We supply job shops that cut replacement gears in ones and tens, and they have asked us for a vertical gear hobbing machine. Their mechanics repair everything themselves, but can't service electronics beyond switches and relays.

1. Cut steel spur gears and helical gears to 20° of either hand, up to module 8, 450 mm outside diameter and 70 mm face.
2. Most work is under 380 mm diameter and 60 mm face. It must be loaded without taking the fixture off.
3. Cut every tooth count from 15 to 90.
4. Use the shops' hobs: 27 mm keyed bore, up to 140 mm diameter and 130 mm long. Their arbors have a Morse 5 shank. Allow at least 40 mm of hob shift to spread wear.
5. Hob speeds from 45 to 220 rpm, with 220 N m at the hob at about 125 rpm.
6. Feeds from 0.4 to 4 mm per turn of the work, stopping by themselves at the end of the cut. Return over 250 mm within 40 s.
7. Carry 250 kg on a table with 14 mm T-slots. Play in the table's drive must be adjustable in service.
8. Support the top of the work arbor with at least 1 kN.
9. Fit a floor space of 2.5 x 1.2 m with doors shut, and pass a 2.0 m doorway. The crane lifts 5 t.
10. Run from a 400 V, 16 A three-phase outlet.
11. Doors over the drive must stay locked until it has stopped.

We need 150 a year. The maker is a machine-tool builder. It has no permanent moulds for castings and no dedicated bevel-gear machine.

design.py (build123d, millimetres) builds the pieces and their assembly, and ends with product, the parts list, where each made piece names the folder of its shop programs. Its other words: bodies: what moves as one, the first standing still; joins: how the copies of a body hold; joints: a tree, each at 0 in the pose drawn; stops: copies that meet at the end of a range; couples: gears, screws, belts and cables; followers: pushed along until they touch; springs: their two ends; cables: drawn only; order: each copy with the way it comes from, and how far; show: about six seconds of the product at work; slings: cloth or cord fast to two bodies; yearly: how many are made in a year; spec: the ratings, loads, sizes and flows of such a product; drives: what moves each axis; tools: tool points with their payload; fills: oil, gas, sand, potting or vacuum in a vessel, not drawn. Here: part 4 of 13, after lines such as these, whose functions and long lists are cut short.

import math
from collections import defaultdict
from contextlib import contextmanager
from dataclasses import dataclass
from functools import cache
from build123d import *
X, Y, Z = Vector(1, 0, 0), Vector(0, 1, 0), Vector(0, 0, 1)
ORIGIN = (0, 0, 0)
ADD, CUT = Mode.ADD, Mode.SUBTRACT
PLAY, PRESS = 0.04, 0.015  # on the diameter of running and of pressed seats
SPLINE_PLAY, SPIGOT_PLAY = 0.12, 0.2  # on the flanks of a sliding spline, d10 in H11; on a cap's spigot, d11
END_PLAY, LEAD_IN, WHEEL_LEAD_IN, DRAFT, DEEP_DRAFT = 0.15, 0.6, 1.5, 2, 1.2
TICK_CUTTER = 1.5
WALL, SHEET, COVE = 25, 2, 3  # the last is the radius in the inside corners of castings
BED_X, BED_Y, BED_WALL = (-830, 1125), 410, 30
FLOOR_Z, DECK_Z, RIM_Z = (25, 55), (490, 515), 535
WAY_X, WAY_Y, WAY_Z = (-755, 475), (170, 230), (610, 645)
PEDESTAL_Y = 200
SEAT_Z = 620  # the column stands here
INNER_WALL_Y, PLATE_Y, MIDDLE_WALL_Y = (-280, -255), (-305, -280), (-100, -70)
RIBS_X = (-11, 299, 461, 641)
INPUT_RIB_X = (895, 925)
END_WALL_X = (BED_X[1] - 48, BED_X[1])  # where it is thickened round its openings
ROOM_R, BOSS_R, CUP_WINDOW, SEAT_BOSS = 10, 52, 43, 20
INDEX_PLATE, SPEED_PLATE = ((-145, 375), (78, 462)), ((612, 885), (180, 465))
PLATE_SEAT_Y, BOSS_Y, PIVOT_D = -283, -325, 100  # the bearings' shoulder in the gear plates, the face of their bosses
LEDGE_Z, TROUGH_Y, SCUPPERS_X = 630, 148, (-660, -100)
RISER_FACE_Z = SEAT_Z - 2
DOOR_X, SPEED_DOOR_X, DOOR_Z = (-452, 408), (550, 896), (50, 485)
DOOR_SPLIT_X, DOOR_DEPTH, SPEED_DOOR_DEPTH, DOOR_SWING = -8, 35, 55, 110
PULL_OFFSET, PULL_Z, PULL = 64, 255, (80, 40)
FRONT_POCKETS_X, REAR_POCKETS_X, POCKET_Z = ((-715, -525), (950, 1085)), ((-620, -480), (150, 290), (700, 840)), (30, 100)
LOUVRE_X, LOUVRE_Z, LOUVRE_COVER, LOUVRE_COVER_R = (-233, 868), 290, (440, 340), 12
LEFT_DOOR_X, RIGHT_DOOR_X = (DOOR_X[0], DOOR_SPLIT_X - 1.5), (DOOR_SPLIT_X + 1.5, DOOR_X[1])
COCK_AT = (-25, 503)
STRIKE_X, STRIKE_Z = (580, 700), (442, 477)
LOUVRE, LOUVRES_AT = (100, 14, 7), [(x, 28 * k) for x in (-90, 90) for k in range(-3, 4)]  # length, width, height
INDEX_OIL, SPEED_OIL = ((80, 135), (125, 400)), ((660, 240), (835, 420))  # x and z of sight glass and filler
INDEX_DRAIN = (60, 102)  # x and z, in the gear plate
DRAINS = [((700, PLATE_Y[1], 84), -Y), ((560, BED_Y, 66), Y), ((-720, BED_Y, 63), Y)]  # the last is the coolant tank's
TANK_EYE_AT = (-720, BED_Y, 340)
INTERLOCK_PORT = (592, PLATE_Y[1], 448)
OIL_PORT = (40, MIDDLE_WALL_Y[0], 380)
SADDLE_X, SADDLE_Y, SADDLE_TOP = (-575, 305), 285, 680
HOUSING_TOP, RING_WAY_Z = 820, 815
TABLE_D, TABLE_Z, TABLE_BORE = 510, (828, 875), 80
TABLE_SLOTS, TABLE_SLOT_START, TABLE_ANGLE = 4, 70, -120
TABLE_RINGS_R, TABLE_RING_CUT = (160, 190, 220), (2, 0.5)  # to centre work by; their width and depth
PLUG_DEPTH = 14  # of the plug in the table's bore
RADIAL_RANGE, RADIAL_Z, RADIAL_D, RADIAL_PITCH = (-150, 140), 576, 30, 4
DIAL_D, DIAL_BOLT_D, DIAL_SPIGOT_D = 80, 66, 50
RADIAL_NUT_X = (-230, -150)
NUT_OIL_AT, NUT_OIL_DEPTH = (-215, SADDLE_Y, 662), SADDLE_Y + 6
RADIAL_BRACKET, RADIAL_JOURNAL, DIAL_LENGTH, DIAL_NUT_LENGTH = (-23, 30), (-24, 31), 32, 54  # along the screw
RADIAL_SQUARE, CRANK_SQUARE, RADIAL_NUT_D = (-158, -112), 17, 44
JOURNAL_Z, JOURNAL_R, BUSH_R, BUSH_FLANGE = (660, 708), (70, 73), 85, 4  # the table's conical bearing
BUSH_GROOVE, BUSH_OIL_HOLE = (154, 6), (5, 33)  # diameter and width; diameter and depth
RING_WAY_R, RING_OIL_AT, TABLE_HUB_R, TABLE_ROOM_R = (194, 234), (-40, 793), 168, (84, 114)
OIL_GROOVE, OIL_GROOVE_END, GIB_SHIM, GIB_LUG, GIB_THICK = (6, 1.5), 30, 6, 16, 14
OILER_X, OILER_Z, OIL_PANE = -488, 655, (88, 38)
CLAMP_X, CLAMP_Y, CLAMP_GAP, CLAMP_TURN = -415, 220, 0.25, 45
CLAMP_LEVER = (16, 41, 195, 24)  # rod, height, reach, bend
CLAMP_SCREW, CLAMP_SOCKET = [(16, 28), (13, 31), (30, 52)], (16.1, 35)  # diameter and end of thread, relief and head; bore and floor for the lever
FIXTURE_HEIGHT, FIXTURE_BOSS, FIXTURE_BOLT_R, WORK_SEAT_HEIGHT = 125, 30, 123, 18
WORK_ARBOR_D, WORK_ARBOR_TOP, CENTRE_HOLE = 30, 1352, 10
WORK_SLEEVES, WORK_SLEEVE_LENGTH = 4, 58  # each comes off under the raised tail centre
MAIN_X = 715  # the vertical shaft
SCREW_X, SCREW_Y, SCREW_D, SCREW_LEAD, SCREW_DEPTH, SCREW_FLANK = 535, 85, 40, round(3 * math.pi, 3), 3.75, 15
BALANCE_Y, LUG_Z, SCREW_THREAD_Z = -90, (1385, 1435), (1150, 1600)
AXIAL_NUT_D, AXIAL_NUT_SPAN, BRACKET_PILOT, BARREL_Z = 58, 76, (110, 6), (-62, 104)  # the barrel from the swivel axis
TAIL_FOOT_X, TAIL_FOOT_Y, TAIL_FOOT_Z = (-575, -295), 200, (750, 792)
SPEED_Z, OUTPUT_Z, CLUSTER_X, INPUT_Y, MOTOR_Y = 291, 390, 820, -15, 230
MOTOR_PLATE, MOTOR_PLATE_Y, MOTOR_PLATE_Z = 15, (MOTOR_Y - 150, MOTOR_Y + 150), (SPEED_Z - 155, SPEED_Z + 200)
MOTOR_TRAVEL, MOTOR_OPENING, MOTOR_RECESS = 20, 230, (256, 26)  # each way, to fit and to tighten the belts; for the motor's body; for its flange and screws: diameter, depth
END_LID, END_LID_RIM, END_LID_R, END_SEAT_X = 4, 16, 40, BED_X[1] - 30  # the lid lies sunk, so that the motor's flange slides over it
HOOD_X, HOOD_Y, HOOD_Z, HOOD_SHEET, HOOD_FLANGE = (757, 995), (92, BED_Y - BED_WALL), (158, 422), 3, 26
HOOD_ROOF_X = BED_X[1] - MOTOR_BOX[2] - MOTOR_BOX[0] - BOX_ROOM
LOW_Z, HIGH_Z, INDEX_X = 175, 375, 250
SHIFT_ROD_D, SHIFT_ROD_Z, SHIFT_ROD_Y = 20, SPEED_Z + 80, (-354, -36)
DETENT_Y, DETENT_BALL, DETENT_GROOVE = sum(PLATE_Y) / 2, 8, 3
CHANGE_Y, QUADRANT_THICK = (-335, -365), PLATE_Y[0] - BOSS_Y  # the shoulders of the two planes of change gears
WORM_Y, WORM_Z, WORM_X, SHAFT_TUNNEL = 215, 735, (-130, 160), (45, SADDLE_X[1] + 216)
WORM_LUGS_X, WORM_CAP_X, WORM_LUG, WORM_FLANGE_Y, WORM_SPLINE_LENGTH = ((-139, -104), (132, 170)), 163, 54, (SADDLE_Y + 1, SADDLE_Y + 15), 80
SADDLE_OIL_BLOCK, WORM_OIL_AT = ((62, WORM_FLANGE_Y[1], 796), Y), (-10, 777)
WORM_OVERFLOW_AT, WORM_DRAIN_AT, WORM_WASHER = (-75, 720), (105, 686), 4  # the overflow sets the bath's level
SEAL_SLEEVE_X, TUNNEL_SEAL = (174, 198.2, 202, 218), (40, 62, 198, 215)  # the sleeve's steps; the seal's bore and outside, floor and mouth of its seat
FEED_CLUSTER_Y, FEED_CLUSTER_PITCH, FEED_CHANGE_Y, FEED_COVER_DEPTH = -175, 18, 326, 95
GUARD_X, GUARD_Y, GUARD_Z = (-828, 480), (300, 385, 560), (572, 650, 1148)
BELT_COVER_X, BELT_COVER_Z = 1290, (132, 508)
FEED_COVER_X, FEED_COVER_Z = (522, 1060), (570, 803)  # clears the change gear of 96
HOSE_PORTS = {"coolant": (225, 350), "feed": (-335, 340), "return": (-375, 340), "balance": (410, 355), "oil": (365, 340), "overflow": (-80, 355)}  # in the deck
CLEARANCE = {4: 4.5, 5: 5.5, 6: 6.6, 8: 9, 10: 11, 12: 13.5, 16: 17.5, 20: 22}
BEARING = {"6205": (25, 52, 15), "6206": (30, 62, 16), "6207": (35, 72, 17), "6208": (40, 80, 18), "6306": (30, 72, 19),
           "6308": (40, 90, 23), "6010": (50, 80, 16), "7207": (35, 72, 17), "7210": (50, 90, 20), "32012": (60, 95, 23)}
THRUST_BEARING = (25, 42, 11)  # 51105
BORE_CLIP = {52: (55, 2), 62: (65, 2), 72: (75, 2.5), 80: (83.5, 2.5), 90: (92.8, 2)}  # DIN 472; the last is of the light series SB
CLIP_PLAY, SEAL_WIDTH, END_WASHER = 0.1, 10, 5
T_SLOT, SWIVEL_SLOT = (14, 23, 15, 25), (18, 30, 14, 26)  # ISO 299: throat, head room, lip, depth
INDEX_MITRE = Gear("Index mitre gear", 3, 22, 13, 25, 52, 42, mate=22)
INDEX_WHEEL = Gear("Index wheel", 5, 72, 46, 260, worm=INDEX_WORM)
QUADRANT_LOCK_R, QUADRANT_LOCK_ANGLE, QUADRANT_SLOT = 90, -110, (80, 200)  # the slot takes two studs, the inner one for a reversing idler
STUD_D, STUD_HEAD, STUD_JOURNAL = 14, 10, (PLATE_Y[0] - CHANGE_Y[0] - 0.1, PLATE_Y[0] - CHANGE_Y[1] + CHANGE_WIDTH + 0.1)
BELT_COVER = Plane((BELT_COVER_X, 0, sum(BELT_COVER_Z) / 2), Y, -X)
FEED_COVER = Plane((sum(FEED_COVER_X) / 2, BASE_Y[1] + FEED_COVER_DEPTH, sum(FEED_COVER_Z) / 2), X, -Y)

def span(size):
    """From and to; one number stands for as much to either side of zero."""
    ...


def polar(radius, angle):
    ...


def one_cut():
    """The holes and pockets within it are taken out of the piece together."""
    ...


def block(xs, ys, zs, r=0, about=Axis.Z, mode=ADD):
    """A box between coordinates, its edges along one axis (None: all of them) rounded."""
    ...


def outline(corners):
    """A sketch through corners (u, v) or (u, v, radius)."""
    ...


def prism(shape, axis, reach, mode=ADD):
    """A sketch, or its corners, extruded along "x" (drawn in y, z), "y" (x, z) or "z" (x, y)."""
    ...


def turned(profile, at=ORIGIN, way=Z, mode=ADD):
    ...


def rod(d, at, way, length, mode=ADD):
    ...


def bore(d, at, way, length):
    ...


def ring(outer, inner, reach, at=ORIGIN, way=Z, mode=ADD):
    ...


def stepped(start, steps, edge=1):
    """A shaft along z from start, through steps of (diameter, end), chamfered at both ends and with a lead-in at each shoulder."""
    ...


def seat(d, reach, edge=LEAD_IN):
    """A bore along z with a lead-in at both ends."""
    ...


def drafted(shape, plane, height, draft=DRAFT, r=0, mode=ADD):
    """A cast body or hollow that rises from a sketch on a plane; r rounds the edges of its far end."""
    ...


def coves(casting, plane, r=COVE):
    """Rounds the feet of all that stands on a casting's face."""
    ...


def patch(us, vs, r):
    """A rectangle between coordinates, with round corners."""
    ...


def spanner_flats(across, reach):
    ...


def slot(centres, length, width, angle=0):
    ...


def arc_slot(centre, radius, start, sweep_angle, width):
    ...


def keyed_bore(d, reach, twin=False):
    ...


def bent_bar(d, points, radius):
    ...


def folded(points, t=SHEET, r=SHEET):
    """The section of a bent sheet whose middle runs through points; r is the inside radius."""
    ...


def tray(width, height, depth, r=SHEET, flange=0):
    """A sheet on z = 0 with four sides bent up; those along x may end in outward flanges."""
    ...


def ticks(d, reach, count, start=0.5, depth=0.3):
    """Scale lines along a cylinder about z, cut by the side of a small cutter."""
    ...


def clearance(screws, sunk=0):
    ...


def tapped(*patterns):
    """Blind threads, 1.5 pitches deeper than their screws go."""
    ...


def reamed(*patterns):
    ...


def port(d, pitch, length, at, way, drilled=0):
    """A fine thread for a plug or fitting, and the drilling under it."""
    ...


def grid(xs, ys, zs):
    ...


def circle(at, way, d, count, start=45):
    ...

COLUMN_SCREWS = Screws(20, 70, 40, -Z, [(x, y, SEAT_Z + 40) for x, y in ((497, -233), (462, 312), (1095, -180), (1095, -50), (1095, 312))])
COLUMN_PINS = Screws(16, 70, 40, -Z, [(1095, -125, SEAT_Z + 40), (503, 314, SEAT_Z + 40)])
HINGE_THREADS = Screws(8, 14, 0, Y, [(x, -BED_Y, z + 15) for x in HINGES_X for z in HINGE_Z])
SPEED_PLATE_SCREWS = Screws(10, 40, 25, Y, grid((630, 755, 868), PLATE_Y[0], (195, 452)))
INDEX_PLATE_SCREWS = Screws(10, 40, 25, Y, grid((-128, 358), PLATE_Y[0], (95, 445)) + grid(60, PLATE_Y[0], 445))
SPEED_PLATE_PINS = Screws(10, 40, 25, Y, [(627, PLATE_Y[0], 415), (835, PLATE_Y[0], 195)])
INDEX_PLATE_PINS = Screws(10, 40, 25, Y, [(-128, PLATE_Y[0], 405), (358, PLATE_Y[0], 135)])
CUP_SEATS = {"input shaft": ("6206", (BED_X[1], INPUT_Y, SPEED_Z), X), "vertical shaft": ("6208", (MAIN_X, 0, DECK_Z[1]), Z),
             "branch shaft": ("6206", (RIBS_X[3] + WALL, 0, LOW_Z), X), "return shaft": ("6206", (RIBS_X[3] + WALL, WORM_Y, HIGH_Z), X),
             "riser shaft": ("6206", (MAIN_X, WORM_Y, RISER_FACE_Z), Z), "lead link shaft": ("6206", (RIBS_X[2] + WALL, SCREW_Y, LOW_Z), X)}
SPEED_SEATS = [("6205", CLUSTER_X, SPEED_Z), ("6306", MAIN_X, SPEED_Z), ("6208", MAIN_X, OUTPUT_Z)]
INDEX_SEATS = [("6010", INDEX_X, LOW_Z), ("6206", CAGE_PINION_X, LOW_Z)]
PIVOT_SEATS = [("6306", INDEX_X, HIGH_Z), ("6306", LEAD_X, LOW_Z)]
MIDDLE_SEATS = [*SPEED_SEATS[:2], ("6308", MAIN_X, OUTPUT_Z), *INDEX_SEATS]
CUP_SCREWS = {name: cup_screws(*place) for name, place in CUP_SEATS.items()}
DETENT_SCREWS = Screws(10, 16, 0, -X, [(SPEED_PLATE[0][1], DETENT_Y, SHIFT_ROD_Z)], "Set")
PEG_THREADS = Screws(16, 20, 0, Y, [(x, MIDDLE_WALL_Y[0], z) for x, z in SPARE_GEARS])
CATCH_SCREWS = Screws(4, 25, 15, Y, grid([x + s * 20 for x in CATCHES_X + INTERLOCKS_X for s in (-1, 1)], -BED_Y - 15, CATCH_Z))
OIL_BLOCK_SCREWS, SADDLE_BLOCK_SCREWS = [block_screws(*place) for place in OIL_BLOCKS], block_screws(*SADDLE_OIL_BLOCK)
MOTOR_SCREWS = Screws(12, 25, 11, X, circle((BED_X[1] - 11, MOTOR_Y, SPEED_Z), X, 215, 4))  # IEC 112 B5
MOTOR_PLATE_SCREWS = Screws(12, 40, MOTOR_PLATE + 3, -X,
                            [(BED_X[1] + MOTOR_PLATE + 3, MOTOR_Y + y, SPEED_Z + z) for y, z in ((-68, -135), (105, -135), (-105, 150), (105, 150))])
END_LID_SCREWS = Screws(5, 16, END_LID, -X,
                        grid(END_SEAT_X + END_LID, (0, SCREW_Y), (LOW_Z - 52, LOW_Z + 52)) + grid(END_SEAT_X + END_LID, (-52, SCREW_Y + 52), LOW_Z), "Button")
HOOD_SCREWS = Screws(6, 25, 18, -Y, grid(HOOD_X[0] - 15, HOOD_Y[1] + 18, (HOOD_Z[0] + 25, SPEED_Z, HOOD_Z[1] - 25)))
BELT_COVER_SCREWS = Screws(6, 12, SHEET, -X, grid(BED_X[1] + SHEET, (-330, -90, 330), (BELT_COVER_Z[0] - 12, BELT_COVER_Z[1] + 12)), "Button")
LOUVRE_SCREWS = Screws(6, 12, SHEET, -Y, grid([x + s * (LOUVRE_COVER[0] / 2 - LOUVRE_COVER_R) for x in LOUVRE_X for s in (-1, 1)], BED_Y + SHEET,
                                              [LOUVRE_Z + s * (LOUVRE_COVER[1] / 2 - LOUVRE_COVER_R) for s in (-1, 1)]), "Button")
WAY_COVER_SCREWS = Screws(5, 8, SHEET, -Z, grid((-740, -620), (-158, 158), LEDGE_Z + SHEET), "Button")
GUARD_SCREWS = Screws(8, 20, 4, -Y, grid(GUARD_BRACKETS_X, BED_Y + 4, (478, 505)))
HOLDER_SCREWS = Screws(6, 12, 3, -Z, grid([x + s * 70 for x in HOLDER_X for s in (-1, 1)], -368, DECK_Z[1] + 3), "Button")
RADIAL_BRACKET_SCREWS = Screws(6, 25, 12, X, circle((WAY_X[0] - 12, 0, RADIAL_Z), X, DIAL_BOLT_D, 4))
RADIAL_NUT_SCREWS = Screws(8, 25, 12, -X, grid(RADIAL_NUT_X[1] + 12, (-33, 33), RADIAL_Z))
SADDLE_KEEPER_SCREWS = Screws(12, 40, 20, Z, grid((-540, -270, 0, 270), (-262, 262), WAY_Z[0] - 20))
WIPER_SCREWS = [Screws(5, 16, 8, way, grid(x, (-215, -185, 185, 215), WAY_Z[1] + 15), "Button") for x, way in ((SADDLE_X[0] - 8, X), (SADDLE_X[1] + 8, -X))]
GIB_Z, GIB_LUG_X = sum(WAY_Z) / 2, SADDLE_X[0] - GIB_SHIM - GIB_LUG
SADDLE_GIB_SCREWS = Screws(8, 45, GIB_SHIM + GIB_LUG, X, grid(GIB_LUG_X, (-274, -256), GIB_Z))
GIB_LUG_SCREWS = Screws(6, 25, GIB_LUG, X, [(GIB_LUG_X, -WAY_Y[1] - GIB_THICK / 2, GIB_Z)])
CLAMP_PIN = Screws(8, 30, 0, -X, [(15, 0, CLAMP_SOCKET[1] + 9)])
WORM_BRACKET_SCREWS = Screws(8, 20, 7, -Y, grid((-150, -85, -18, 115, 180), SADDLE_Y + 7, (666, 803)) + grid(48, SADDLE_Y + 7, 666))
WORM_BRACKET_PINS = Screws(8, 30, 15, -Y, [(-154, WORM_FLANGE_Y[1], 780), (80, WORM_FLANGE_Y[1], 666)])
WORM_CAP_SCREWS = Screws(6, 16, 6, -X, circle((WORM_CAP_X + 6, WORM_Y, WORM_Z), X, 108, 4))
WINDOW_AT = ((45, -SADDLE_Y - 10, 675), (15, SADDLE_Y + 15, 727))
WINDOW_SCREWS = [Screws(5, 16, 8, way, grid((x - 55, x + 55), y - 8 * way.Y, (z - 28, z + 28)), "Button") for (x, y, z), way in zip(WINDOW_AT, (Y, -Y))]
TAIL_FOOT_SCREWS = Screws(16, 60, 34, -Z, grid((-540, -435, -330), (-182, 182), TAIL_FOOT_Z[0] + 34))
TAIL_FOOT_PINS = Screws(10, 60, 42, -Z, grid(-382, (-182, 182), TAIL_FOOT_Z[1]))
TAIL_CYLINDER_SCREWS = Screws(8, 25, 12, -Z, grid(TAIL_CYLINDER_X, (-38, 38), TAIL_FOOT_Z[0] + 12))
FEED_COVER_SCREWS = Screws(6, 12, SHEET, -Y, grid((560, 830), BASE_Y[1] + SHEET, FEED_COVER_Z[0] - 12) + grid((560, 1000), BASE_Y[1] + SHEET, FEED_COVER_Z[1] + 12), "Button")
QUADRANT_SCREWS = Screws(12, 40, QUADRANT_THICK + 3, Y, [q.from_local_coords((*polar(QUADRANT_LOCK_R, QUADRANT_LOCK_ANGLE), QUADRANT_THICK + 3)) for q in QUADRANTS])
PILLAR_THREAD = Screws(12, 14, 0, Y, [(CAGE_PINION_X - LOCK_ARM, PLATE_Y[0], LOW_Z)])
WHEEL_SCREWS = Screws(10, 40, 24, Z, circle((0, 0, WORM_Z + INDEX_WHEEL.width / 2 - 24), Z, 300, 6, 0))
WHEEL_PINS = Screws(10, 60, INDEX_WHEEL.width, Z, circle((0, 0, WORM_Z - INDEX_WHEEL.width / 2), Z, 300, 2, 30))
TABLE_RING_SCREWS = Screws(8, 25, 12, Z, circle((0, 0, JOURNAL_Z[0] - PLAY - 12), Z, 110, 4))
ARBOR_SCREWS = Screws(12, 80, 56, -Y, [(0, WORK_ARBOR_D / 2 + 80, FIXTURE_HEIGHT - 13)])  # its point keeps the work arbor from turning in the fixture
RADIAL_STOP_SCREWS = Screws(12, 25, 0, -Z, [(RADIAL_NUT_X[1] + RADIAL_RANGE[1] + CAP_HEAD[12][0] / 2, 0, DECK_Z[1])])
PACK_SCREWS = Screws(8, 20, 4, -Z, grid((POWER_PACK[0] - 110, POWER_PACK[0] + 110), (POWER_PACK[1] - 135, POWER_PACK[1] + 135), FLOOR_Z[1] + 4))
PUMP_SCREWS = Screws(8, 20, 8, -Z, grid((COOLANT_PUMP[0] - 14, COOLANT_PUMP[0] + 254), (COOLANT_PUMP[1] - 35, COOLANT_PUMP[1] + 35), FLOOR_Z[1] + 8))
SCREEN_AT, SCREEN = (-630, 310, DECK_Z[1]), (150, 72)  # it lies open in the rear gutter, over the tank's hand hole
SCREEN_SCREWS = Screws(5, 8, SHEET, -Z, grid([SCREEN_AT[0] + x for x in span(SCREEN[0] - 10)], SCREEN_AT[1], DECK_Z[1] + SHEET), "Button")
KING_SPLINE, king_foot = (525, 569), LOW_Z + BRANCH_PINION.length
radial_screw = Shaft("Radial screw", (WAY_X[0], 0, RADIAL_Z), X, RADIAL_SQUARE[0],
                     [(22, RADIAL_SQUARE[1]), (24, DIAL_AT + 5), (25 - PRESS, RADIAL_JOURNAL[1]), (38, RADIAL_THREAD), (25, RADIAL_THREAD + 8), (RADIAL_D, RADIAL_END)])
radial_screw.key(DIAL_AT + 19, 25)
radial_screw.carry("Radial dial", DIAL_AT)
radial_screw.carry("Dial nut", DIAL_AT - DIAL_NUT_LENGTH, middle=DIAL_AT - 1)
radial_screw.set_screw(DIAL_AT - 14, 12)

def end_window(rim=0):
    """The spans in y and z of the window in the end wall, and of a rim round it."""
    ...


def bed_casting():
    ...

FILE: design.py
def make_bed():
    with BuildPart() as bed:
        add(bed_casting())
        with one_cut():
            bore(24, [((x0 + x1) / 2, side * (BED_Y - 35), 0) for side, pockets in ((-1, FRONT_POCKETS_X), (1, REAR_POCKETS_X)) for x0, x1 in pockets], Z, POCKET_Z[0])
            bore(22, [(x, y, DECK_Z[1]) for x, y in HOSE_PORTS.values()], -Z, WALL)
            bore(22, INTERLOCK_PORT, Y, WALL)
            bore(16, INTERLOCK_PORT, Y, MIDDLE_WALL_Y[1] - PLATE_Y[1])
            bore(10, OIL_PORT, Y, BED_WALL)
            # Bearing seats, bored in line from the end, from the front and from above
            for name, x in (("input shaft", INPUT_RIB_X[0]), ("branch shaft", RIBS_X[1]), ("lead link shaft", RIBS_X[0]), ("return shaft", RIBS_X[1])):
                bore(72, CUP_SEATS[name][1], -X, CUP_SEATS[name][1][0] - x)
            prism(patch(*end_window(), ROOM_R), "x", END_WALL_X, CUT)
            prism(patch(*end_window(END_LID_RIM + 1), END_LID_R), "x", (END_SEAT_X, BED_X[1]), CUT)
            for number, x, z in MIDDLE_SEATS:
                bore(BEARING[number][1], (x, MIDDLE_WALL_Y[0] - ROOM_R, z), Y, BED_WALL + 2 * ROOM_R)
            for (_, x, z), y in zip(PIVOT_SEATS, (WORM_Y, SCREW_Y)):
                bore(72, (x, MIDDLE_WALL_Y[0], z), Y, y - INDEX_MITRE.length - MIDDLE_WALL_Y[0])
            bore(SHIFT_ROD_D, (CLUSTER_X, MIDDLE_WALL_Y[0], SHIFT_ROD_Z), Y, BED_WALL)
            for d, x, y, z in ((90, MAIN_X, 0, DECK_Z[0]), (72, MAIN_X, 0, king_foot), (72, SCREW_X, SCREW_Y, LOW_Z + BOSS_R), (72, MAIN_X, WORM_Y, HIGH_Z + BOSS_R),
                               (106, MAIN_X, WORM_Y, RISER_FACE_Z)):
                bore(d, (x, y, SEAT_Z), -Z, SEAT_Z - z)
            bore(DIAL_SPIGOT_D, (WAY_X[0], 0, RADIAL_Z), X, 30)
            for at, way in DRAINS:
                port(16, 1.5, 14, at, -way, BED_WALL + ROOM_R)
            port(27, 1.5, 15, TANK_EYE_AT, -Y, BED_WALL + ROOM_R)
            port(16, 1.5, 16, (BED_X[0], *COCK_AT), X, BED_WALL + 6)
            bore(10, (BED_X[0] + 30, *COCK_AT), Z, 20)  # drains the gutter
            tapped(COLUMN_SCREWS, SPEED_PLATE_SCREWS, INDEX_PLATE_SCREWS, MOTOR_PLATE_SCREWS, BELT_COVER_SCREWS, LOUVRE_SCREWS, WAY_COVER_SCREWS, GUARD_SCREWS,
                   HOLDER_SCREWS, RADIAL_BRACKET_SCREWS, RADIAL_STOP_SCREWS, SCREEN_SCREWS, FEED_COVER_SCREWS.where(lambda p: p.Z < SEAT_Z),
                   HINGE_THREADS, PEG_THREADS, CATCH_SCREWS, END_LID_SCREWS, *CUP_SCREWS.values(), *OIL_BLOCK_SCREWS)
            bore(8, PACK_SCREWS.points + PUMP_SCREWS.points, -Z, FLOOR_Z[1] + 8)  # tapped through from below
            clearance(HOOD_SCREWS, BED_WALL)
            reamed(SPEED_PLATE_PINS, INDEX_PLATE_PINS, COLUMN_PINS)
    return bed.part


def gear_plate_casting(size, seats, pivots=()):
    """A plate with a boss for each shaft on its front."""
    with BuildSketch() as bosses:
        for number, x, z in seats:
            with Locations((x, z)):
                Circle(BEARING[number][1] / 2 + 13)
        if waists := [corner for face in bosses.faces() for corner in face.vertices() if all(abs(corner.Y - z) > 1 for _, _, z in seats)]:
            fillet(waists, ROOM_R)
    with BuildPart() as plate:
        drafted(patch(*size, 12), Plane.XZ.offset(-PLATE_Y[1]), WALL)
        drafted(bosses.sketch, Plane.XZ.offset(-PLATE_Y[0]), QUADRANT_THICK)
        coves(plate, Plane.XZ.offset(-PLATE_Y[0]))
        for _, x, z in pivots:
            rod(PIVOT_D - PLAY, (x, BOSS_Y, z), Y, QUADRANT_THICK)
    return plate.part

def plate_bores(seats, oil):
    """Each bearing lies on a shoulder, behind a clip and a seal. Sight glass and filler are M27 x 1.5."""
    with one_cut():
        for number, x, z in seats:
            _, outside, width = BEARING[number]
            r, clip, (groove, thick) = outside / 2, PLATE_SEAT_Y - width, BORE_CLIP[outside]
            turned([(0, BOSS_Y), (r + 1, BOSS_Y), (r, BOSS_Y + 1), (r, PLATE_SEAT_Y), (r - 4, PLATE_SEAT_Y), (r - 4, PLATE_Y[1]), (0, PLATE_Y[1])], (x, 0, z), Y, CUT)
            bore(groove, (x, clip, z), -Y, thick + CLIP_PLAY)
        bore(27, [(x, PLATE_Y[0], z) for x, z in oil], Y, WALL)


def make_speed_gear_plate():
    with BuildPart() as plate:
        add(gear_plate_casting(SPEED_PLATE, SPEED_SEATS))
        with one_cut():
            plate_bores(SPEED_SEATS, SPEED_OIL)
            bore(SHIFT_ROD_D, (CLUSTER_X, PLATE_Y[0], SHIFT_ROD_Z), Y, WALL)
            bore(DETENT_BALL + 0.2, DETENT_SCREWS.points, -X, SPEED_PLATE[0][1] - CLUSTER_X)
            tapped(DETENT_SCREWS)
            clearance(SPEED_PLATE_SCREWS)
            reamed(SPEED_PLATE_PINS)
    return plate.part


def make_index_gear_plate():
    with BuildPart() as plate:
        add(gear_plate_casting(INDEX_PLATE, INDEX_SEATS, PIVOT_SEATS))
        with one_cut():
            plate_bores(INDEX_SEATS + PIVOT_SEATS, INDEX_OIL)
            bore(16, (INDEX_DRAIN[0], PLATE_Y[0], INDEX_DRAIN[1]), Y, WALL)  # M16 x 1.5
            clearance(INDEX_PLATE_SCREWS)
            reamed(INDEX_PLATE_PINS)
            bore(12, [(x, PLATE_Y[0], z) for x, _, z in QUADRANT_SCREWS.points + PILLAR_THREAD.points], Y, WALL)  # tapped through
    return plate.part


def quadrant_casting():
    reach, lean = QUADRANT_LOCK_R + 20, 32
    arm = patch((0, QUADRANT_SLOT[1] + 28), 28, 20)
    fan = outline([(0, 0), *(polar(2 * reach, QUADRANT_LOCK_ANGLE + side * lean) for side in (-1, 1))])
    with BuildSketch() as shape:
        Circle(reach)
        add(fan, mode=Mode.INTERSECT)
        Circle(PIVOT_D / 2 + 18)
        add(arm)
        fillet([v for v in shape.vertices() if Vector(v).length < reach + 1], 10)
    with BuildPart() as quadrant:
        drafted(shape.sketch, Plane.XY, QUADRANT_THICK)
    return quadrant.part


def make_quadrant():
    with BuildPart() as quadrant:
        add(quadrant_casting())
        seat(PIVOT_D, (0, QUADRANT_THICK))
        prism(slot([(sum(QUADRANT_SLOT) / 2, 0)], QUADRANT_SLOT[1] - QUADRANT_SLOT[0] + 16.5, 16.5), "z", (0, QUADRANT_THICK), CUT)
        block((QUADRANT_SLOT[0] - 17, QUADRANT_SLOT[1] + 17), 12.5, (0, STUD_HEAD), 6, mode=CUT)  # takes the head of the stud
        prism(arc_slot((0, 0), QUADRANT_LOCK_R, QUADRANT_LOCK_ANGLE - 20, 40, 13), "z", (0, QUADRANT_THICK), CUT)
    return quadrant.part


def make_motor_plate():
    with BuildPart() as plate:
        block((BED_X[1], BED_X[1] + MOTOR_PLATE), MOTOR_PLATE_Y, MOTOR_PLATE_Z, 15, Axis.X)
        bore(180, (BED_X[1], MOTOR_Y, SPEED_Z), X, MOTOR_PLATE)  # IEC 112 B5
        bore(12, MOTOR_SCREWS.points, X, 30)
        prism(slot([p[1:] for p in MOTOR_PLATE_SCREWS.points], 2 * MOTOR_TRAVEL + 13, 13), "x", (BED_X[1], BED_X[1] + MOTOR_PLATE), CUT)  # belt take-up
    return plate.part


def make_end_lid():
    """Bedded on sealant, it shuts the oiled gear room off from the belts."""
    with BuildPart() as lid:
        prism(patch(*end_window(END_LID_RIM), END_LID_R), "x", (END_SEAT_X, END_SEAT_X + END_LID))
        clearance(END_LID_SCREWS)
    return lid.part


def make_motor_hood():
    """It keeps the oil that the bevel gears throw from the main motor and from the louvres."""
    (x0, x1), (y0, y1), (z0, z1), t = HOOD_X, HOOD_Y, HOOD_Z, HOOD_SHEET
    with BuildPart() as hood:
        prism(folded([(x1, y0 + t / 2), (x0 + t / 2, y0 + t / 2), (x0 + t / 2, y1 - t / 2), (x0 - HOOD_FLANGE, y1 - t / 2)], t, t), "z", (z0, z1 - 2 * t))
        prism(folded([(x0 + t / 2, z0), (x0 + t / 2, z1 - t / 2), (HOOD_ROOF_X, z1 - t / 2)], t, t), "y", (y0 + 2 * t, y1 - 2 * t))
        block((x0 + 2 * t, HOOD_ROOF_X), (y0 + t + 0.3, y1 - t), (z1 - t, z1))  # the roof is widened to the side
        bore(HOOD_SCREWS.d, HOOD_SCREWS.points, -Y, HOOD_SCREWS.length)  # tapped through
    return hood.part


def door(xs, depth, pull_x=None):
    """A pan drawn face down; its y points down the machine."""
    with BuildPart() as pan:
        tray(xs[1] - xs[0], DOOR_Z[1] - DOOR_Z[0], depth - 1, 6)
        if pull_x is not None:
            prism(slot([(pull_x - sum(xs) / 2, sum(DOOR_Z) / 2 - PULL_Z)], *PULL, 90), "z", (0, SHEET), CUT)
    return pan.part


def make_left_door():
    return door(LEFT_DOOR_X, DOOR_DEPTH, DOOR_SPLIT_X - PULL_OFFSET)


def make_right_door():
    return door(RIGHT_DOOR_X, DOOR_DEPTH, DOOR_SPLIT_X + PULL_OFFSET)


def make_speed_door():
    return door(SPEED_DOOR_X, SPEED_DOOR_DEPTH)


def make_door_strike():
    """Brings the face of the deeper door to its catch and its guard lock."""
    with BuildPart() as strike:
        block(STRIKE_X, (SHEET - BED_Y - SPEED_DOOR_DEPTH, SHEET - BED_Y - DOOR_DEPTH), STRIKE_Z)
    return strike.part


def make_belt_cover():
    with BuildPart() as cover:
        tray(2 * BED_Y, BELT_COVER_Z[1] - BELT_COVER_Z[0], BELT_COVER_X - BED_X[1], flange=22)
        bore(CLEARANCE[6], [BELT_COVER.to_local_coords(Vector(p)) for p in BELT_COVER_SCREWS.points], Z, SHEET)
    return cover.part


def make_feed_gear_cover():
    with BuildPart() as cover:
        tray(FEED_COVER_X[1] - FEED_COVER_X[0], FEED_COVER_Z[1] - FEED_COVER_Z[0], FEED_COVER_DEPTH, flange=22)
        bore(CLEARANCE[6], [FEED_COVER.to_local_coords(Vector(p)) for p in FEED_COVER_SCREWS.points], Z, SHEET)
    return cover.part


def make_louvred_cover():
    length, width, height = LOUVRE
    with BuildPart() as hood:
        prism([(-width / 2, 0), (width / 2, 0), (-width / 2, height)], "x", length / 2)
        prism([(-length / 2, 0), (length / 2, 0), (0, length / 2)], "y", width, Mode.INTERSECT)
    with BuildPart() as cover:
        block(LOUVRE_COVER[0] / 2, LOUVRE_COVER[1] / 2, (0, SHEET), LOUVRE_COVER_R)
        for z, mode in ((SHEET, ADD), (0, CUT)):
            with Locations(*((x, y, z) for x, y in LOUVRES_AT)):
                add(hood.part, mode=mode)
        bore(CLEARANCE[6], grid(span(LOUVRE_COVER[0] / 2 - LOUVRE_COVER_R), span(LOUVRE_COVER[1] / 2 - LOUVRE_COVER_R), 0), Z, SHEET)
    return cover.part


def make_way_cover():
    with BuildPart() as cover:
        block((WAY_X[0], RADIAL_NUT_X[0] + RADIAL_RANGE[0] - 20), WAY_Y[0] - 1, (LEDGE_Z, LEDGE_Z + SHEET), 3)
        clearance(WAY_COVER_SCREWS)
    return cover.part


def make_chip_screen():
    with BuildPart() as screen:
        block(*SCREEN, (0, SHEET), 8)
        prism(slot([(12 * k, 0) for k in range(-10, 11)], 110, 3, 90), "z", (0, SHEET), CUT)
        bore(CLEARANCE[5], [(p[0] - SCREEN_AT[0], 0, 0) for p in SCREEN_SCREWS.points], Z, SHEET)
    return screen.part


def make_screen_holder():
    with BuildPart() as holder:
        prism(folded([(14, 1.5), (-21, 1.5), (-21, 110)], 3, 3), "x", 100)
        bore(CLEARANCE[6], grid((-70, 70), 0, 0), Z, 3)
    return holder.part


def make_splash_guard():
    with BuildPart() as guard:
        prism(folded([(GUARD_Y[1], GUARD_Z[0]), (GUARD_Y[2], GUARD_Z[1]), (GUARD_Y[2], GUARD_Z[2]), (GUARD_Y[2] - 25, GUARD_Z[2])]), "x", GUARD_X)
    return guard.part


def guard_side(x, inward, front, bottom):
    with BuildPart() as side:
        mid = x - inward * SHEET / 2
        prism(folded([(mid, GUARD_Z[0]), (mid, GUARD_Z[2] + 4), (mid + inward * 25, GUARD_Z[2] + 4)]), "y", (front, GUARD_Y[2] + SHEET))
        block((x, x - inward * SHEET), (front, BED_Y), (bottom, GUARD_Z[0]))
    return side.part


def make_left_guard_side():
    return guard_side(GUARD_X[0], 1, GUARD_Y[0], RIM_Z + 12)


def make_right_guard_side():
    return guard_side(GUARD_X[1], -1, GUARD_Y[1], RIM_Z + 12)


def make_guard_bracket():
    slope = (GUARD_Z[1] - GUARD_Z[0]) / (GUARD_Y[2] - GUARD_Y[1])
    knee = GUARD_Z[0] + slope * (BED_Y + 2 - GUARD_Y[1]) - (2 + SHEET / 2) * math.hypot(1, slope)
    with BuildPart() as bracket:
        prism(folded([(BED_Y + 2, 464), (BED_Y + 2, knee), (BED_Y + 132, knee + 130 * slope)], 4, 4), "x", 25)
        bore(CLEARANCE[8], [(0, BED_Y, p[2]) for p in GUARD_SCREWS.points[:2]], Y, 4)
    return bracket.part


# ---------------------------------------------------------------- saddle and table
def saddle_gib_plan(play, before=0, behind=0):
    """The gib tapers 1 in 100."""
    ends = (SADDLE_X[0] - before, SADDLE_X[1] + behind)
    return [(x, -WAY_Y[1] - play) for x in ends[::-1]] + [(x, -WAY_Y[1] - GIB_THICK + (x - SADDLE_X[0]) / 100) for x in ends]


def worm_pocket(inset):
    """In x and z."""
    left, right, low, high = WORM_LUGS_X[0][0] - 2 + inset, WORM_CAP_X + 17 - inset, WORM_Z - 58 + inset, WORM_Z + 58 - inset
    x, rib = RING_OIL_AT[0], RING_OIL_AT[1] - 12 - inset
    corners = [(left, low), (right, low), (right, high), (x + 18, high), (x + 18, rib), (x - 18, rib), (x - 18, high), (left, high)]
    return [(*corner, 4) for corner in corners]


@cache
def saddle_casting():
    wx, wy, wz = WINDOW_AT[0]
    with BuildPart() as saddle:
        prism([(-SADDLE_Y, WAY_Z[0]), (SADDLE_Y, WAY_Z[0]), (SADDLE_Y, SADDLE_TOP, 8), (-SADDLE_Y, SADDLE_TOP, 8)], "x", SADDLE_X)
        block((SADDLE_X[0], -150), TAIL_FOOT_Y, (SADDLE_TOP, TAIL_FOOT_Z[0]), 12)
        turned([(0, WAY_Z[1]), (SADDLE_Y - 1, WAY_Z[1]), (SADDLE_Y - 4, HOUSING_TOP, 4), (0, HOUSING_TOP)])
        prism([(100, SADDLE_TOP), (SADDLE_X[1] - 4, SADDLE_TOP), (SADDLE_X[1] - 12, HOUSING_TOP - 6, 8), (100, HOUSING_TOP - 6)], "y", 205)  # chip spout
        block((-230, 215), (100, SADDLE_Y), (WAY_Z[1], HOUSING_TOP - 5), 12)  # worm housing
        block((wx - 74, wx + 74), (wy, -240), (wz - 47, wz + 47), 14, Axis.Y)
        with one_cut():
            block(SADDLE_X, WAY_Y[1], WAY_Z, mode=CUT)
            block(SADDLE_X, WAY_Y[0] - 2, (WAY_Z[0], WAY_Z[1] + 4), 3, Axis.X, CUT)
        block(RADIAL_NUT_X, 45, (DECK_Z[1] + 7, JOURNAL_Z[0]), 8, Axis.X)
        with one_cut():
            for side in (-1, 1):
                block((-550, -310), (side * 55, side * 160), (WAY_Z[0], TAIL_FOOT_Z[0] - WALL), 20, None, CUT)  # cored out
            prism([(140, -160, 6), (252, -160, 15), (252, 138, 15), (162, 138, 6), (214, 70, 80), (214, -70, 80)], "z", (WAY_Z[1], 755), CUT)  # under the spout
            # Wheel chamber, ring way and gutter
            low, high = JOURNAL_Z
            turned([(0, WAY_Z[1]), (90, WAY_Z[1]), (90, low), (BUSH_R, low), (BUSH_R, high), (112, high), (116, 672, 8), (RING_WAY_R[0] - 2, 672, 8), (RING_WAY_R[0] - 2, RING_WAY_Z),
                    (RING_WAY_R[1] + 2, RING_WAY_Z), (RING_WAY_R[1] + 2, 804, 3), (270, 804, 4), (272, HOUSING_TOP), (0, HOUSING_TOP)], mode=CUT)
            prism([(245, HOUSING_TOP), (245, 800), (SADDLE_X[1], 700), (SADDLE_X[1], HOUSING_TOP)], "y", 180, CUT)
            prism(worm_pocket(0), "y", (WORM_Y - 58, SADDLE_Y), CUT)
    return saddle.part


def make_saddle():
    (wx, wy, wz), (groove, deep), (oil_x, oil_z) = WINDOW_AT[0], OIL_GROOVE, RING_OIL_AT
    way_y, ring_r = sum(WAY_Y) / 2, sum(RING_WAY_R) / 2
    oil_y = math.sqrt(ring_r**2 - oil_x**2)
    with BuildPart() as saddle:
        add(saddle_casting())
        with one_cut():
            prism(saddle_gib_plan(0), "z", WAY_Z, CUT)
            bore(RADIAL_NUT_D, (RADIAL_NUT_X[0], 0, RADIAL_Z), X, RADIAL_NUT_X[1] - RADIAL_NUT_X[0])
            bore(SHAFT_TUNNEL[0], (SADDLE_X[1], WORM_Y, WORM_Z), -X, SHAFT_TUNNEL[1])  # the index shaft runs in here
            bore(TUNNEL_SEAL[1], (SADDLE_X[1], WORM_Y, WORM_Z), -X, SADDLE_X[1] - TUNNEL_SEAL[2])
            bore(16, (wx, wy, wz + 12), Y, 115)  # oil to the window
            bore(16, grid(CLAMP_X, (-CLAMP_Y, CLAMP_Y), WAY_Z[1]), Z, 40)
            bore(18, grid(CLAMP_X, (-CLAMP_Y, CLAMP_Y), WAY_Z[1]), Z, 7)
            # Oil grooves in both flat ways and in the ring way, with their feeds.
            prism(slot([(sum(SADDLE_X) / 2, y) for y in span(way_y)], SADDLE_X[1] - SADDLE_X[0] - 2 * OIL_GROOVE_END, groove), "z", (WAY_Z[1], WAY_Z[1] + deep), CUT)
            for side in (-1, 1):
                port(8, 1, 10, (OILER_X, side * SADDLE_Y, OILER_Z), Y * -side, SADDLE_Y - way_y + 4)
                bore(4, (OILER_X, side * way_y, WAY_Z[1]), Z, OILER_Z - WAY_Z[1])
            ring(2 * ring_r + groove, 2 * ring_r - groove, (RING_WAY_Z - deep, RING_WAY_Z), mode=CUT)
            bore(7, (oil_x, SADDLE_Y, oil_z), -Y, SADDLE_Y - oil_y + 4)
            bore(4, (oil_x, oil_y, oil_z), Z, RING_WAY_Z - oil_z)
            port(8, 1, 10, NUT_OIL_AT, -Y, NUT_OIL_DEPTH)  # and the feed of the radial nut, whose body shuts the lower end of the drilling
            bore(6, (NUT_OIL_AT[0], 0, DECK_Z[1]), Z, NUT_OIL_AT[2] - DECK_Z[1])
            tapped(SADDLE_KEEPER_SCREWS, *WIPER_SCREWS, SADDLE_GIB_SCREWS, WORM_BRACKET_SCREWS, WINDOW_SCREWS[0], TAIL_FOOT_SCREWS, TAIL_CYLINDER_SCREWS, RADIAL_NUT_SCREWS)
            reamed(WORM_BRACKET_PINS, TAIL_FOOT_PINS)
    return saddle.part


def make_saddle_keeper():
    with BuildPart() as keeper:
        block(SADDLE_X, (PEDESTAL_Y + 4, SADDLE_Y - 6), (WAY_Z[0] - 20, WAY_Z[0]))
        block(SADDLE_X, (PEDESTAL_Y, WAY_Y[1] + 1), (WAY_Z[0] - PLAY, WAY_Z[0]), mode=CUT)
        clearance(SADDLE_KEEPER_SCREWS)
    return keeper.part


def make_saddle_gib():
    with BuildPart() as gib:
        prism(saddle_gib_plan(PLAY, GIB_SHIM), "z", (WAY_Z[0] + 0.5, WAY_Z[1] - 0.5))
        tapped(GIB_LUG_SCREWS)
    return gib.part


def make_gib_lug():
    with BuildPart() as lug:
        block((GIB_LUG_X, GIB_LUG_X + GIB_LUG), (-SADDLE_Y, -WAY_Y[1] - 1), (GIB_Z - 17, GIB_Z + 17), 3, Axis.X)
        clearance(SADDLE_GIB_SCREWS)
        clearance(GIB_LUG_SCREWS)
    return lug.part


def make_gib_shim():
    """It is ground thinner to take up wear."""
    with BuildPart() as shim:
        block((SADDLE_X[0] - GIB_SHIM, SADDLE_X[0]), (-SADDLE_Y, -WAY_Y[1] - GIB_THICK - 1), (GIB_Z - 17, GIB_Z + 17), 3, Axis.X)
        clearance(SADDLE_GIB_SCREWS)
    return shim.part


def worm_flange():
    return patch((WORM_X[0] - 35, WORM_X[1] + 35), (WORM_Z - 80, WORM_Z + 79), 10)


def worm_bracket_casting():
    """Two lugs on a cover."""
    inner, height = Plane.XZ.offset(-WORM_FLANGE_Y[0]), WORM_FLANGE_Y[0] - WORM_Y + WORM_LUG
    with BuildPart() as bracket:
        drafted(worm_flange(), Plane.XZ.offset(-WORM_FLANGE_Y[1]), WORM_FLANGE_Y[1] - WORM_FLANGE_Y[0])
        for xs in WORM_LUGS_X:
            drafted(patch(xs, (WORM_Z - WORM_LUG - 2, WORM_Z + WORM_LUG + 2), 8), inner, height)
    return bracket.part


def worm_seats():
    """Both bearing seats and the face for the cap, as (radius, x)."""
    (left, _), (_, right), r, shoulder, spot = *WORM_LUGS_X, BEARING["7210"][1] / 2, WORM_X[0] + 1, 63
    return [(r - 6, left), (r - 6, shoulder), (r, shoulder), (r, WORM_CAP_X - 1), (r + 1, WORM_CAP_X), (spot, WORM_CAP_X), (spot, right)]


def make_worm_bracket():
    seats, outer = worm_seats(), WORM_FLANGE_Y[1]
    with BuildPart() as bracket:
        add(worm_bracket_casting())
        with one_cut():
            turned([(0, seats[0][1]), *seats, (0, seats[-1][1])], (0, WORM_Y, WORM_Z), X, CUT)
            prism(slot([WINDOW_AT[1][::2]], 80, 30), "y", WORM_FLANGE_Y, CUT)
            bore(8, [(x, outer, z) for x, z in (RING_OIL_AT, WORM_OIL_AT, WORM_OVERFLOW_AT)], -Y, 20)  # M8 x 1
            bore(16, (WORM_DRAIN_AT[0], outer, WORM_DRAIN_AT[1]), -Y, 20)  # M16 x 1.5
            clearance(WORM_BRACKET_SCREWS, 8)
            reamed(WORM_BRACKET_PINS)
            tapped(WORM_CAP_SCREWS)
            for screws in (WINDOW_SCREWS[1], SADDLE_BLOCK_SCREWS):
                bore(screws.d, screws.points, -Y, 30)  # tapped through
    return bracket.part


def make_worm_shim():
    """Its thickness brings the worm in line with the index shaft."""
    with BuildPart() as shim:
        prism(worm_flange(), "y", (SADDLE_Y, WORM_FLANGE_Y[0]))
        prism(worm_pocket(1), "y", (SADDLE_Y, WORM_FLANGE_Y[0]), CUT)
        bore(CLEARANCE[8], [(x, SADDLE_Y, z) for x, *_, z in (*WORM_BRACKET_SCREWS.points, *WORM_BRACKET_PINS.points, RING_OIL_AT)], Y, 1)
    return shim.part


def square_flange(across, reach):
    """Trims what is round to a square."""
    with BuildSketch() as rim:
        Circle(across)
        Rectangle(across, across, mode=CUT)
    prism(rim.sketch, "z", reach, CUT)


def make_worm_bearing_cap():
    """Its spigot is ground to preload the worm's two angular contact bearings."""
    spigot, flange = WORM_CAP_X - WORM_X[1] + 1, WORM_CAP_SCREWS.grip
    with BuildPart() as cap:
        stepped(-spigot, [(BEARING["7210"][1] - PLAY, 0), (122, flange)], LEAD_IN)
        square_flange(2 * WORM_LUG - 4, (0, flange))
        seat(76, (-spigot, flange))
        bore(CLEARANCE[6], circle(ORIGIN, Z, 108, 4), Z, flange)
    return cap.part


def table_section():
    r, top, wheel_top, wheel_r = TABLE_D / 2, TABLE_Z[1], WORM_Z + INDEX_WHEEL.width / 2, (INDEX_WHEEL.bore - PLAY) / 2
    low, high = (radius - PLAY / 2 for radius in JOURNAL_R)
    foot, neck, hole = JOURNAL_Z[0] - PLAY, JOURNAL_Z[1] + BUSH_FLANGE, TABLE_BORE / 2
    return [(hole, foot), (low, foot), (high, neck), (high, neck + 4), (wheel_r - 2, neck + 4), (wheel_r, neck + 6), (wheel_r, wheel_top), (TABLE_HUB_R, wheel_top),
            (TABLE_HUB_R, RING_WAY_Z + 3), (RING_WAY_R[0], RING_WAY_Z + 3), (RING_WAY_R[0], RING_WAY_Z), (RING_WAY_R[1], RING_WAY_Z), (RING_WAY_R[1], TABLE_Z[0]),
            (240, TABLE_Z[0]), (240, 809), (246, 809), (246, TABLE_Z[0]), (r, TABLE_Z[0]), (r, top - 2), (r - 2, top), (hole + 1, top), (hole, top - 1)]


def table_room():
    """Cored out between the journal and the seat of the wheel."""
    (inner, outer), mouth, roof = TABLE_ROOM_R, JOURNAL_Z[1] + BUSH_FLANGE, TABLE_Z[1] - 45
    return [(inner, mouth), (outer, mouth), (outer, WORM_Z + 32, 10), (outer + 18, WORM_Z + 50, 10), (outer + 18, roof, 12), (inner, roof, 12)]


def t_slot_section():
    throat, head, lip, depth = T_SLOT
    half = [(throat / 2, 0), (throat / 2, -lip), (head / 2, -lip), (head / 2, -depth)]
    return [(side * y, TABLE_Z[1] + z) for side in (1, -1) for y, z in half[::side]]


def centring_rings():
    (width, depth), top = TABLE_RING_CUT, TABLE_Z[1]
    return [[(r, top + 1), (r, top - depth), (r + width, top - depth), (r + width, top + 1)] for r in TABLE_RINGS_R]


def make_table():
    with BuildPart() as cutter:
        prism(t_slot_section(), "x", (TABLE_SLOT_START, TABLE_D / 2))
    with BuildPart() as table:
        turned(table_section())
        with one_cut():
            turned(table_room(), mode=CUT)
            for section in centring_rings():
                turned(section, mode=CUT)
        with PolarLocations(0, TABLE_SLOTS):
            add(cutter.part, mode=CUT)
        with one_cut():
            tapped(WHEEL_SCREWS, TABLE_RING_SCREWS)
            reamed(WHEEL_PINS)
    return table.part


def make_table_plug():
    """It keeps chips and coolant from the radial screw under the table's bore, and sheds them into the T-slots."""
    r = (TABLE_BORE - SPIGOT_PLAY) / 2
    with BuildPart() as plug:
        turned([(0, -PLUG_DEPTH), (r - 1, -PLUG_DEPTH), (r, 1 - PLUG_DEPTH), (r, 0), (48, 0), (48, 8), (12, 16), (12, 29), (11, 30), (0, 30)])
    return plug.part


def make_table_bush():
    """Its bore is turned larger by what the press fit closes it. Its top lies under the oil, which two holes lead to its groove."""
    (low, high), r, top = JOURNAL_Z, BUSH_R + 3 * PRESS, JOURNAL_Z[1] + BUSH_FLANGE
    small, large = (radius + 2 * PRESS for radius in JOURNAL_R)
    with BuildPart() as bush:
        turned([(small, low), (r - 1, low), (r, low + 3), (r, high), (BUSH_R + 6, high), (BUSH_R + 6, top), (large, top)])
        bore(BUSH_GROOVE[0], (0, 0, (low + high) / 2), Z, BUSH_GROOVE[1])
        bore(BUSH_OIL_HOLE[0], grid(span(BUSH_GROOVE[0] / 2), 0, top), -Z, BUSH_OIL_HOLE[1])
    return bush.part


def make_table_ring():
    top = JOURNAL_Z[0] - PLAY
    with BuildPart() as keep:
        stepped(top - TABLE_RING_SCREWS.grip, [(168, top)])
        seat(TABLE_BORE, (top - TABLE_RING_SCREWS.grip, top))
        clearance(TABLE_RING_SCREWS)
    return keep.part


def fixture_outside():
    return [(141, 0), (140, 18, 3), (106, 18, 4), (92, FIXTURE_HEIGHT, 8)]


def fixture_core():
    """The hollow of the fixture, with its two windows."""
    with BuildPart() as core:
        prism([(-52, 23, 6), (52, 23, 6), (45, 85, 10), (-45, 85, 10)], "x", 130)
        turned([(0, 0), *fixture_outside(), (0, FIXTURE_HEIGHT)], mode=Mode.INTERSECT)
        turned([(0, 0), (88, 0), (78, FIXTURE_HEIGHT - 24, 8), (34, FIXTURE_HEIGHT - 24, 3), (32, FIXTURE_HEIGHT - FIXTURE_BOSS), (0, FIXTURE_HEIGHT - FIXTURE_BOSS)])
    return core.part


def make_fixture_base():
    with BuildPart() as base:
        turned([(0, 0), *fixture_outside(), (0, FIXTURE_HEIGHT)])
        add(fixture_core(), mode=CUT)
        with one_cut():
            seat(WORK_ARBOR_D, (FIXTURE_HEIGHT - FIXTURE_BOSS, FIXTURE_HEIGHT))
            bore(CLEARANCE[12], grid(0, (-FIXTURE_BOLT_R, FIXTURE_BOLT_R), 0), Z, 18)
            drill, grip = CLEARANCE[ARBOR_SCREWS.d] / 2, ARBOR_SCREWS.grip
            turned([(0, 0), (drill, 0), (drill, grip), (0, grip + 0.6 * drill)], ARBOR_SCREWS.points, -Y, CUT)
            bore(ARBOR_SCREWS.d, ARBOR_SCREWS.points, -Y, ARBOR_SCREWS.length + 5)
    return base.part


def make_work_seat():
    with BuildPart() as seat:
        turned([(25, 0), (83, 0), (83, WORK_SEAT_HEIGHT - 2), (81, WORK_SEAT_HEIGHT), (15, WORK_SEAT_HEIGHT), (15, 9), (25, 9)])
    return seat.part


def make_work_arbor():
    top, clamped = WORK_ARBOR_TOP - TABLE_Z[1] - FIXTURE_HEIGHT, WORK_SEAT_HEIGHT + WORK_SLEEVES * WORK_SLEEVE_LENGTH
    with BuildPart() as arbor:
        stepped(-56, [(24, 6 - FIXTURE_BOSS), (WORK_ARBOR_D - PRESS, 0), (48, 8), (WORK_ARBOR_D - PRESS, clamped - 10), (24, clamped + 54), (20, top)])
        turned([(0, top), (CENTRE_HOLE / 2, top), (0, top - CENTRE_HOLE / 2 * math.sqrt(3))], mode=CUT)  # 60 degree centre
    return arbor.part


def make_work_sleeve():
    """A blank is clamped above two of these; one over 430 across lies above the first, under the tailstock slide, and is slung in with its fixture."""
    return spacer(44, WORK_ARBOR_D + 0.1, WORK_SLEEVE_LENGTH)


def make_work_nut():
    with BuildPart() as nut:
        stepped(0, [(58, 52)], 6)
        spanner_flats(50, (20, 52))
        bore(24, ORIGIN, Z, 52)
    return nut.part


def make_radial_bracket():
    (front, back), (d, outside, width) = RADIAL_BRACKET, THRUST_BEARING
    with BuildPart() as bracket:
        stepped(front, [(54, -RADIAL_BRACKET_SCREWS.grip), (DIAL_D, 0), (DIAL_SPIGOT_D - PLAY, back)])
        bore(d + PLAY, (0, 0, front), Z, back - front)
        for end, way in zip(RADIAL_JOURNAL, (Z, -Z)):
            bore(outside + 0.5, (0, 0, end), way, width)
        bore(CLEARANCE[6], circle(ORIGIN, Z, DIAL_BOLT_D, 4), -Z, RADIAL_BRACKET_SCREWS.grip)
        bore(TICK_CUTTER, (0, DIAL_D / 2 + 0.45, -RADIAL_BRACKET_SCREWS.grip), Z, 5.5)  # the dial is read against this line
    return bracket.part


def make_radial_screw():
    with BuildPart() as screw:
        add(shaft_piece(radial_screw))
        square_flange(CRANK_SQUARE, RADIAL_SQUARE)
    return screw.part


def make_radial_dial():
    with BuildPart() as dial:
        stepped(0, [(70, DIAL_LENGTH / 2), (DIAL_D, DIAL_LENGTH)], LEAD_IN)
        keyed_bore(25, (0, DIAL_LENGTH))
        ticks(DIAL_D, (DIAL_LENGTH - 5.5, DIAL_LENGTH), 40)  # 0.1 each
    return dial.part


def make_dial_nut():
    with BuildPart() as nut:
        turned([(12, 0), (20, 0), (32, 16), (32, DIAL_NUT_LENGTH - 1), (31, DIAL_NUT_LENGTH), (14, DIAL_NUT_LENGTH), (12, DIAL_NUT_LENGTH - 2)])
        bore(8, (0, 0, DIAL_NUT_LENGTH - 14), X, 32)
    return nut.part

def flanged_nut(thread, body, length, bolt_span):
    with BuildPart() as nut:
        stepped(-12, [(bolt_span + 16, 0), (body - PLAY, length)])
        bore(thread, (0, 0, -12), Z, length + 12)
        bore(CLEARANCE[8], grid(span(bolt_span / 2), 0, -12), Z, 12)
        spanner_flats(body + 8, (-12, 0))
    return nut.part


def make_radial_nut():
    with BuildPart() as nut:
        add(flanged_nut(RADIAL_D, RADIAL_NUT_D, RADIAL_NUT_X[1] - RADIAL_NUT_X[0], 66))
        bore(5, (0, 0, RADIAL_NUT_X[1] - NUT_OIL_AT[0]), Y, RADIAL_NUT_D)  # oil hole
    return nut.part


def make_axial_nut():
    return flanged_nut(SCREW_D, AXIAL_NUT_D, LUG_Z[1] - LUG_Z[0], AXIAL_NUT_SPAN)


def make_clamp_screw():
    """It is run home alone, for the lever can't pass the tailstock's pedestal; the lever is then pinned into its head."""
    (d, floor), top = CLAMP_SOCKET, CLAMP_SCREW[-1][1]
    with BuildPart() as screw:
        stepped(0, CLAMP_SCREW)
        bore(d, (0, 0, top), -Z, top - floor)
        reamed(CLAMP_PIN)
    return screw.part


def make_clamp_lever():
    (d, height, reach, bend), foot = CLAMP_LEVER, CLAMP_SOCKET[1]
    with BuildPart() as lever:
        bent_bar(d, [(0, 0, foot), (0, 0, foot + height), (reach, 0, foot + height)], bend)
        reamed(CLAMP_PIN)
    return lever.part


def make_clamp_pad():
    """It is faced to bring the lever to its angle."""
    with BuildPart() as pad:
        stepped(0, [(17.8, 6)], 0.5)
    return pad.part


# ---------------------------------------------------------------- tailstock and beam
def tail_body(rows, inset=0):
    loft([Pos((back + front) / 2, 0, z) * outline([(u, v, r - inset * 0.6) for u, v in ((-a, -b), (a, -b), (a, b), (-a, b))])
          for z, back, front, half, r in rows for a, b in [((front - back) / 2 - inset, half - inset)]], mode=CUT if inset else ADD)
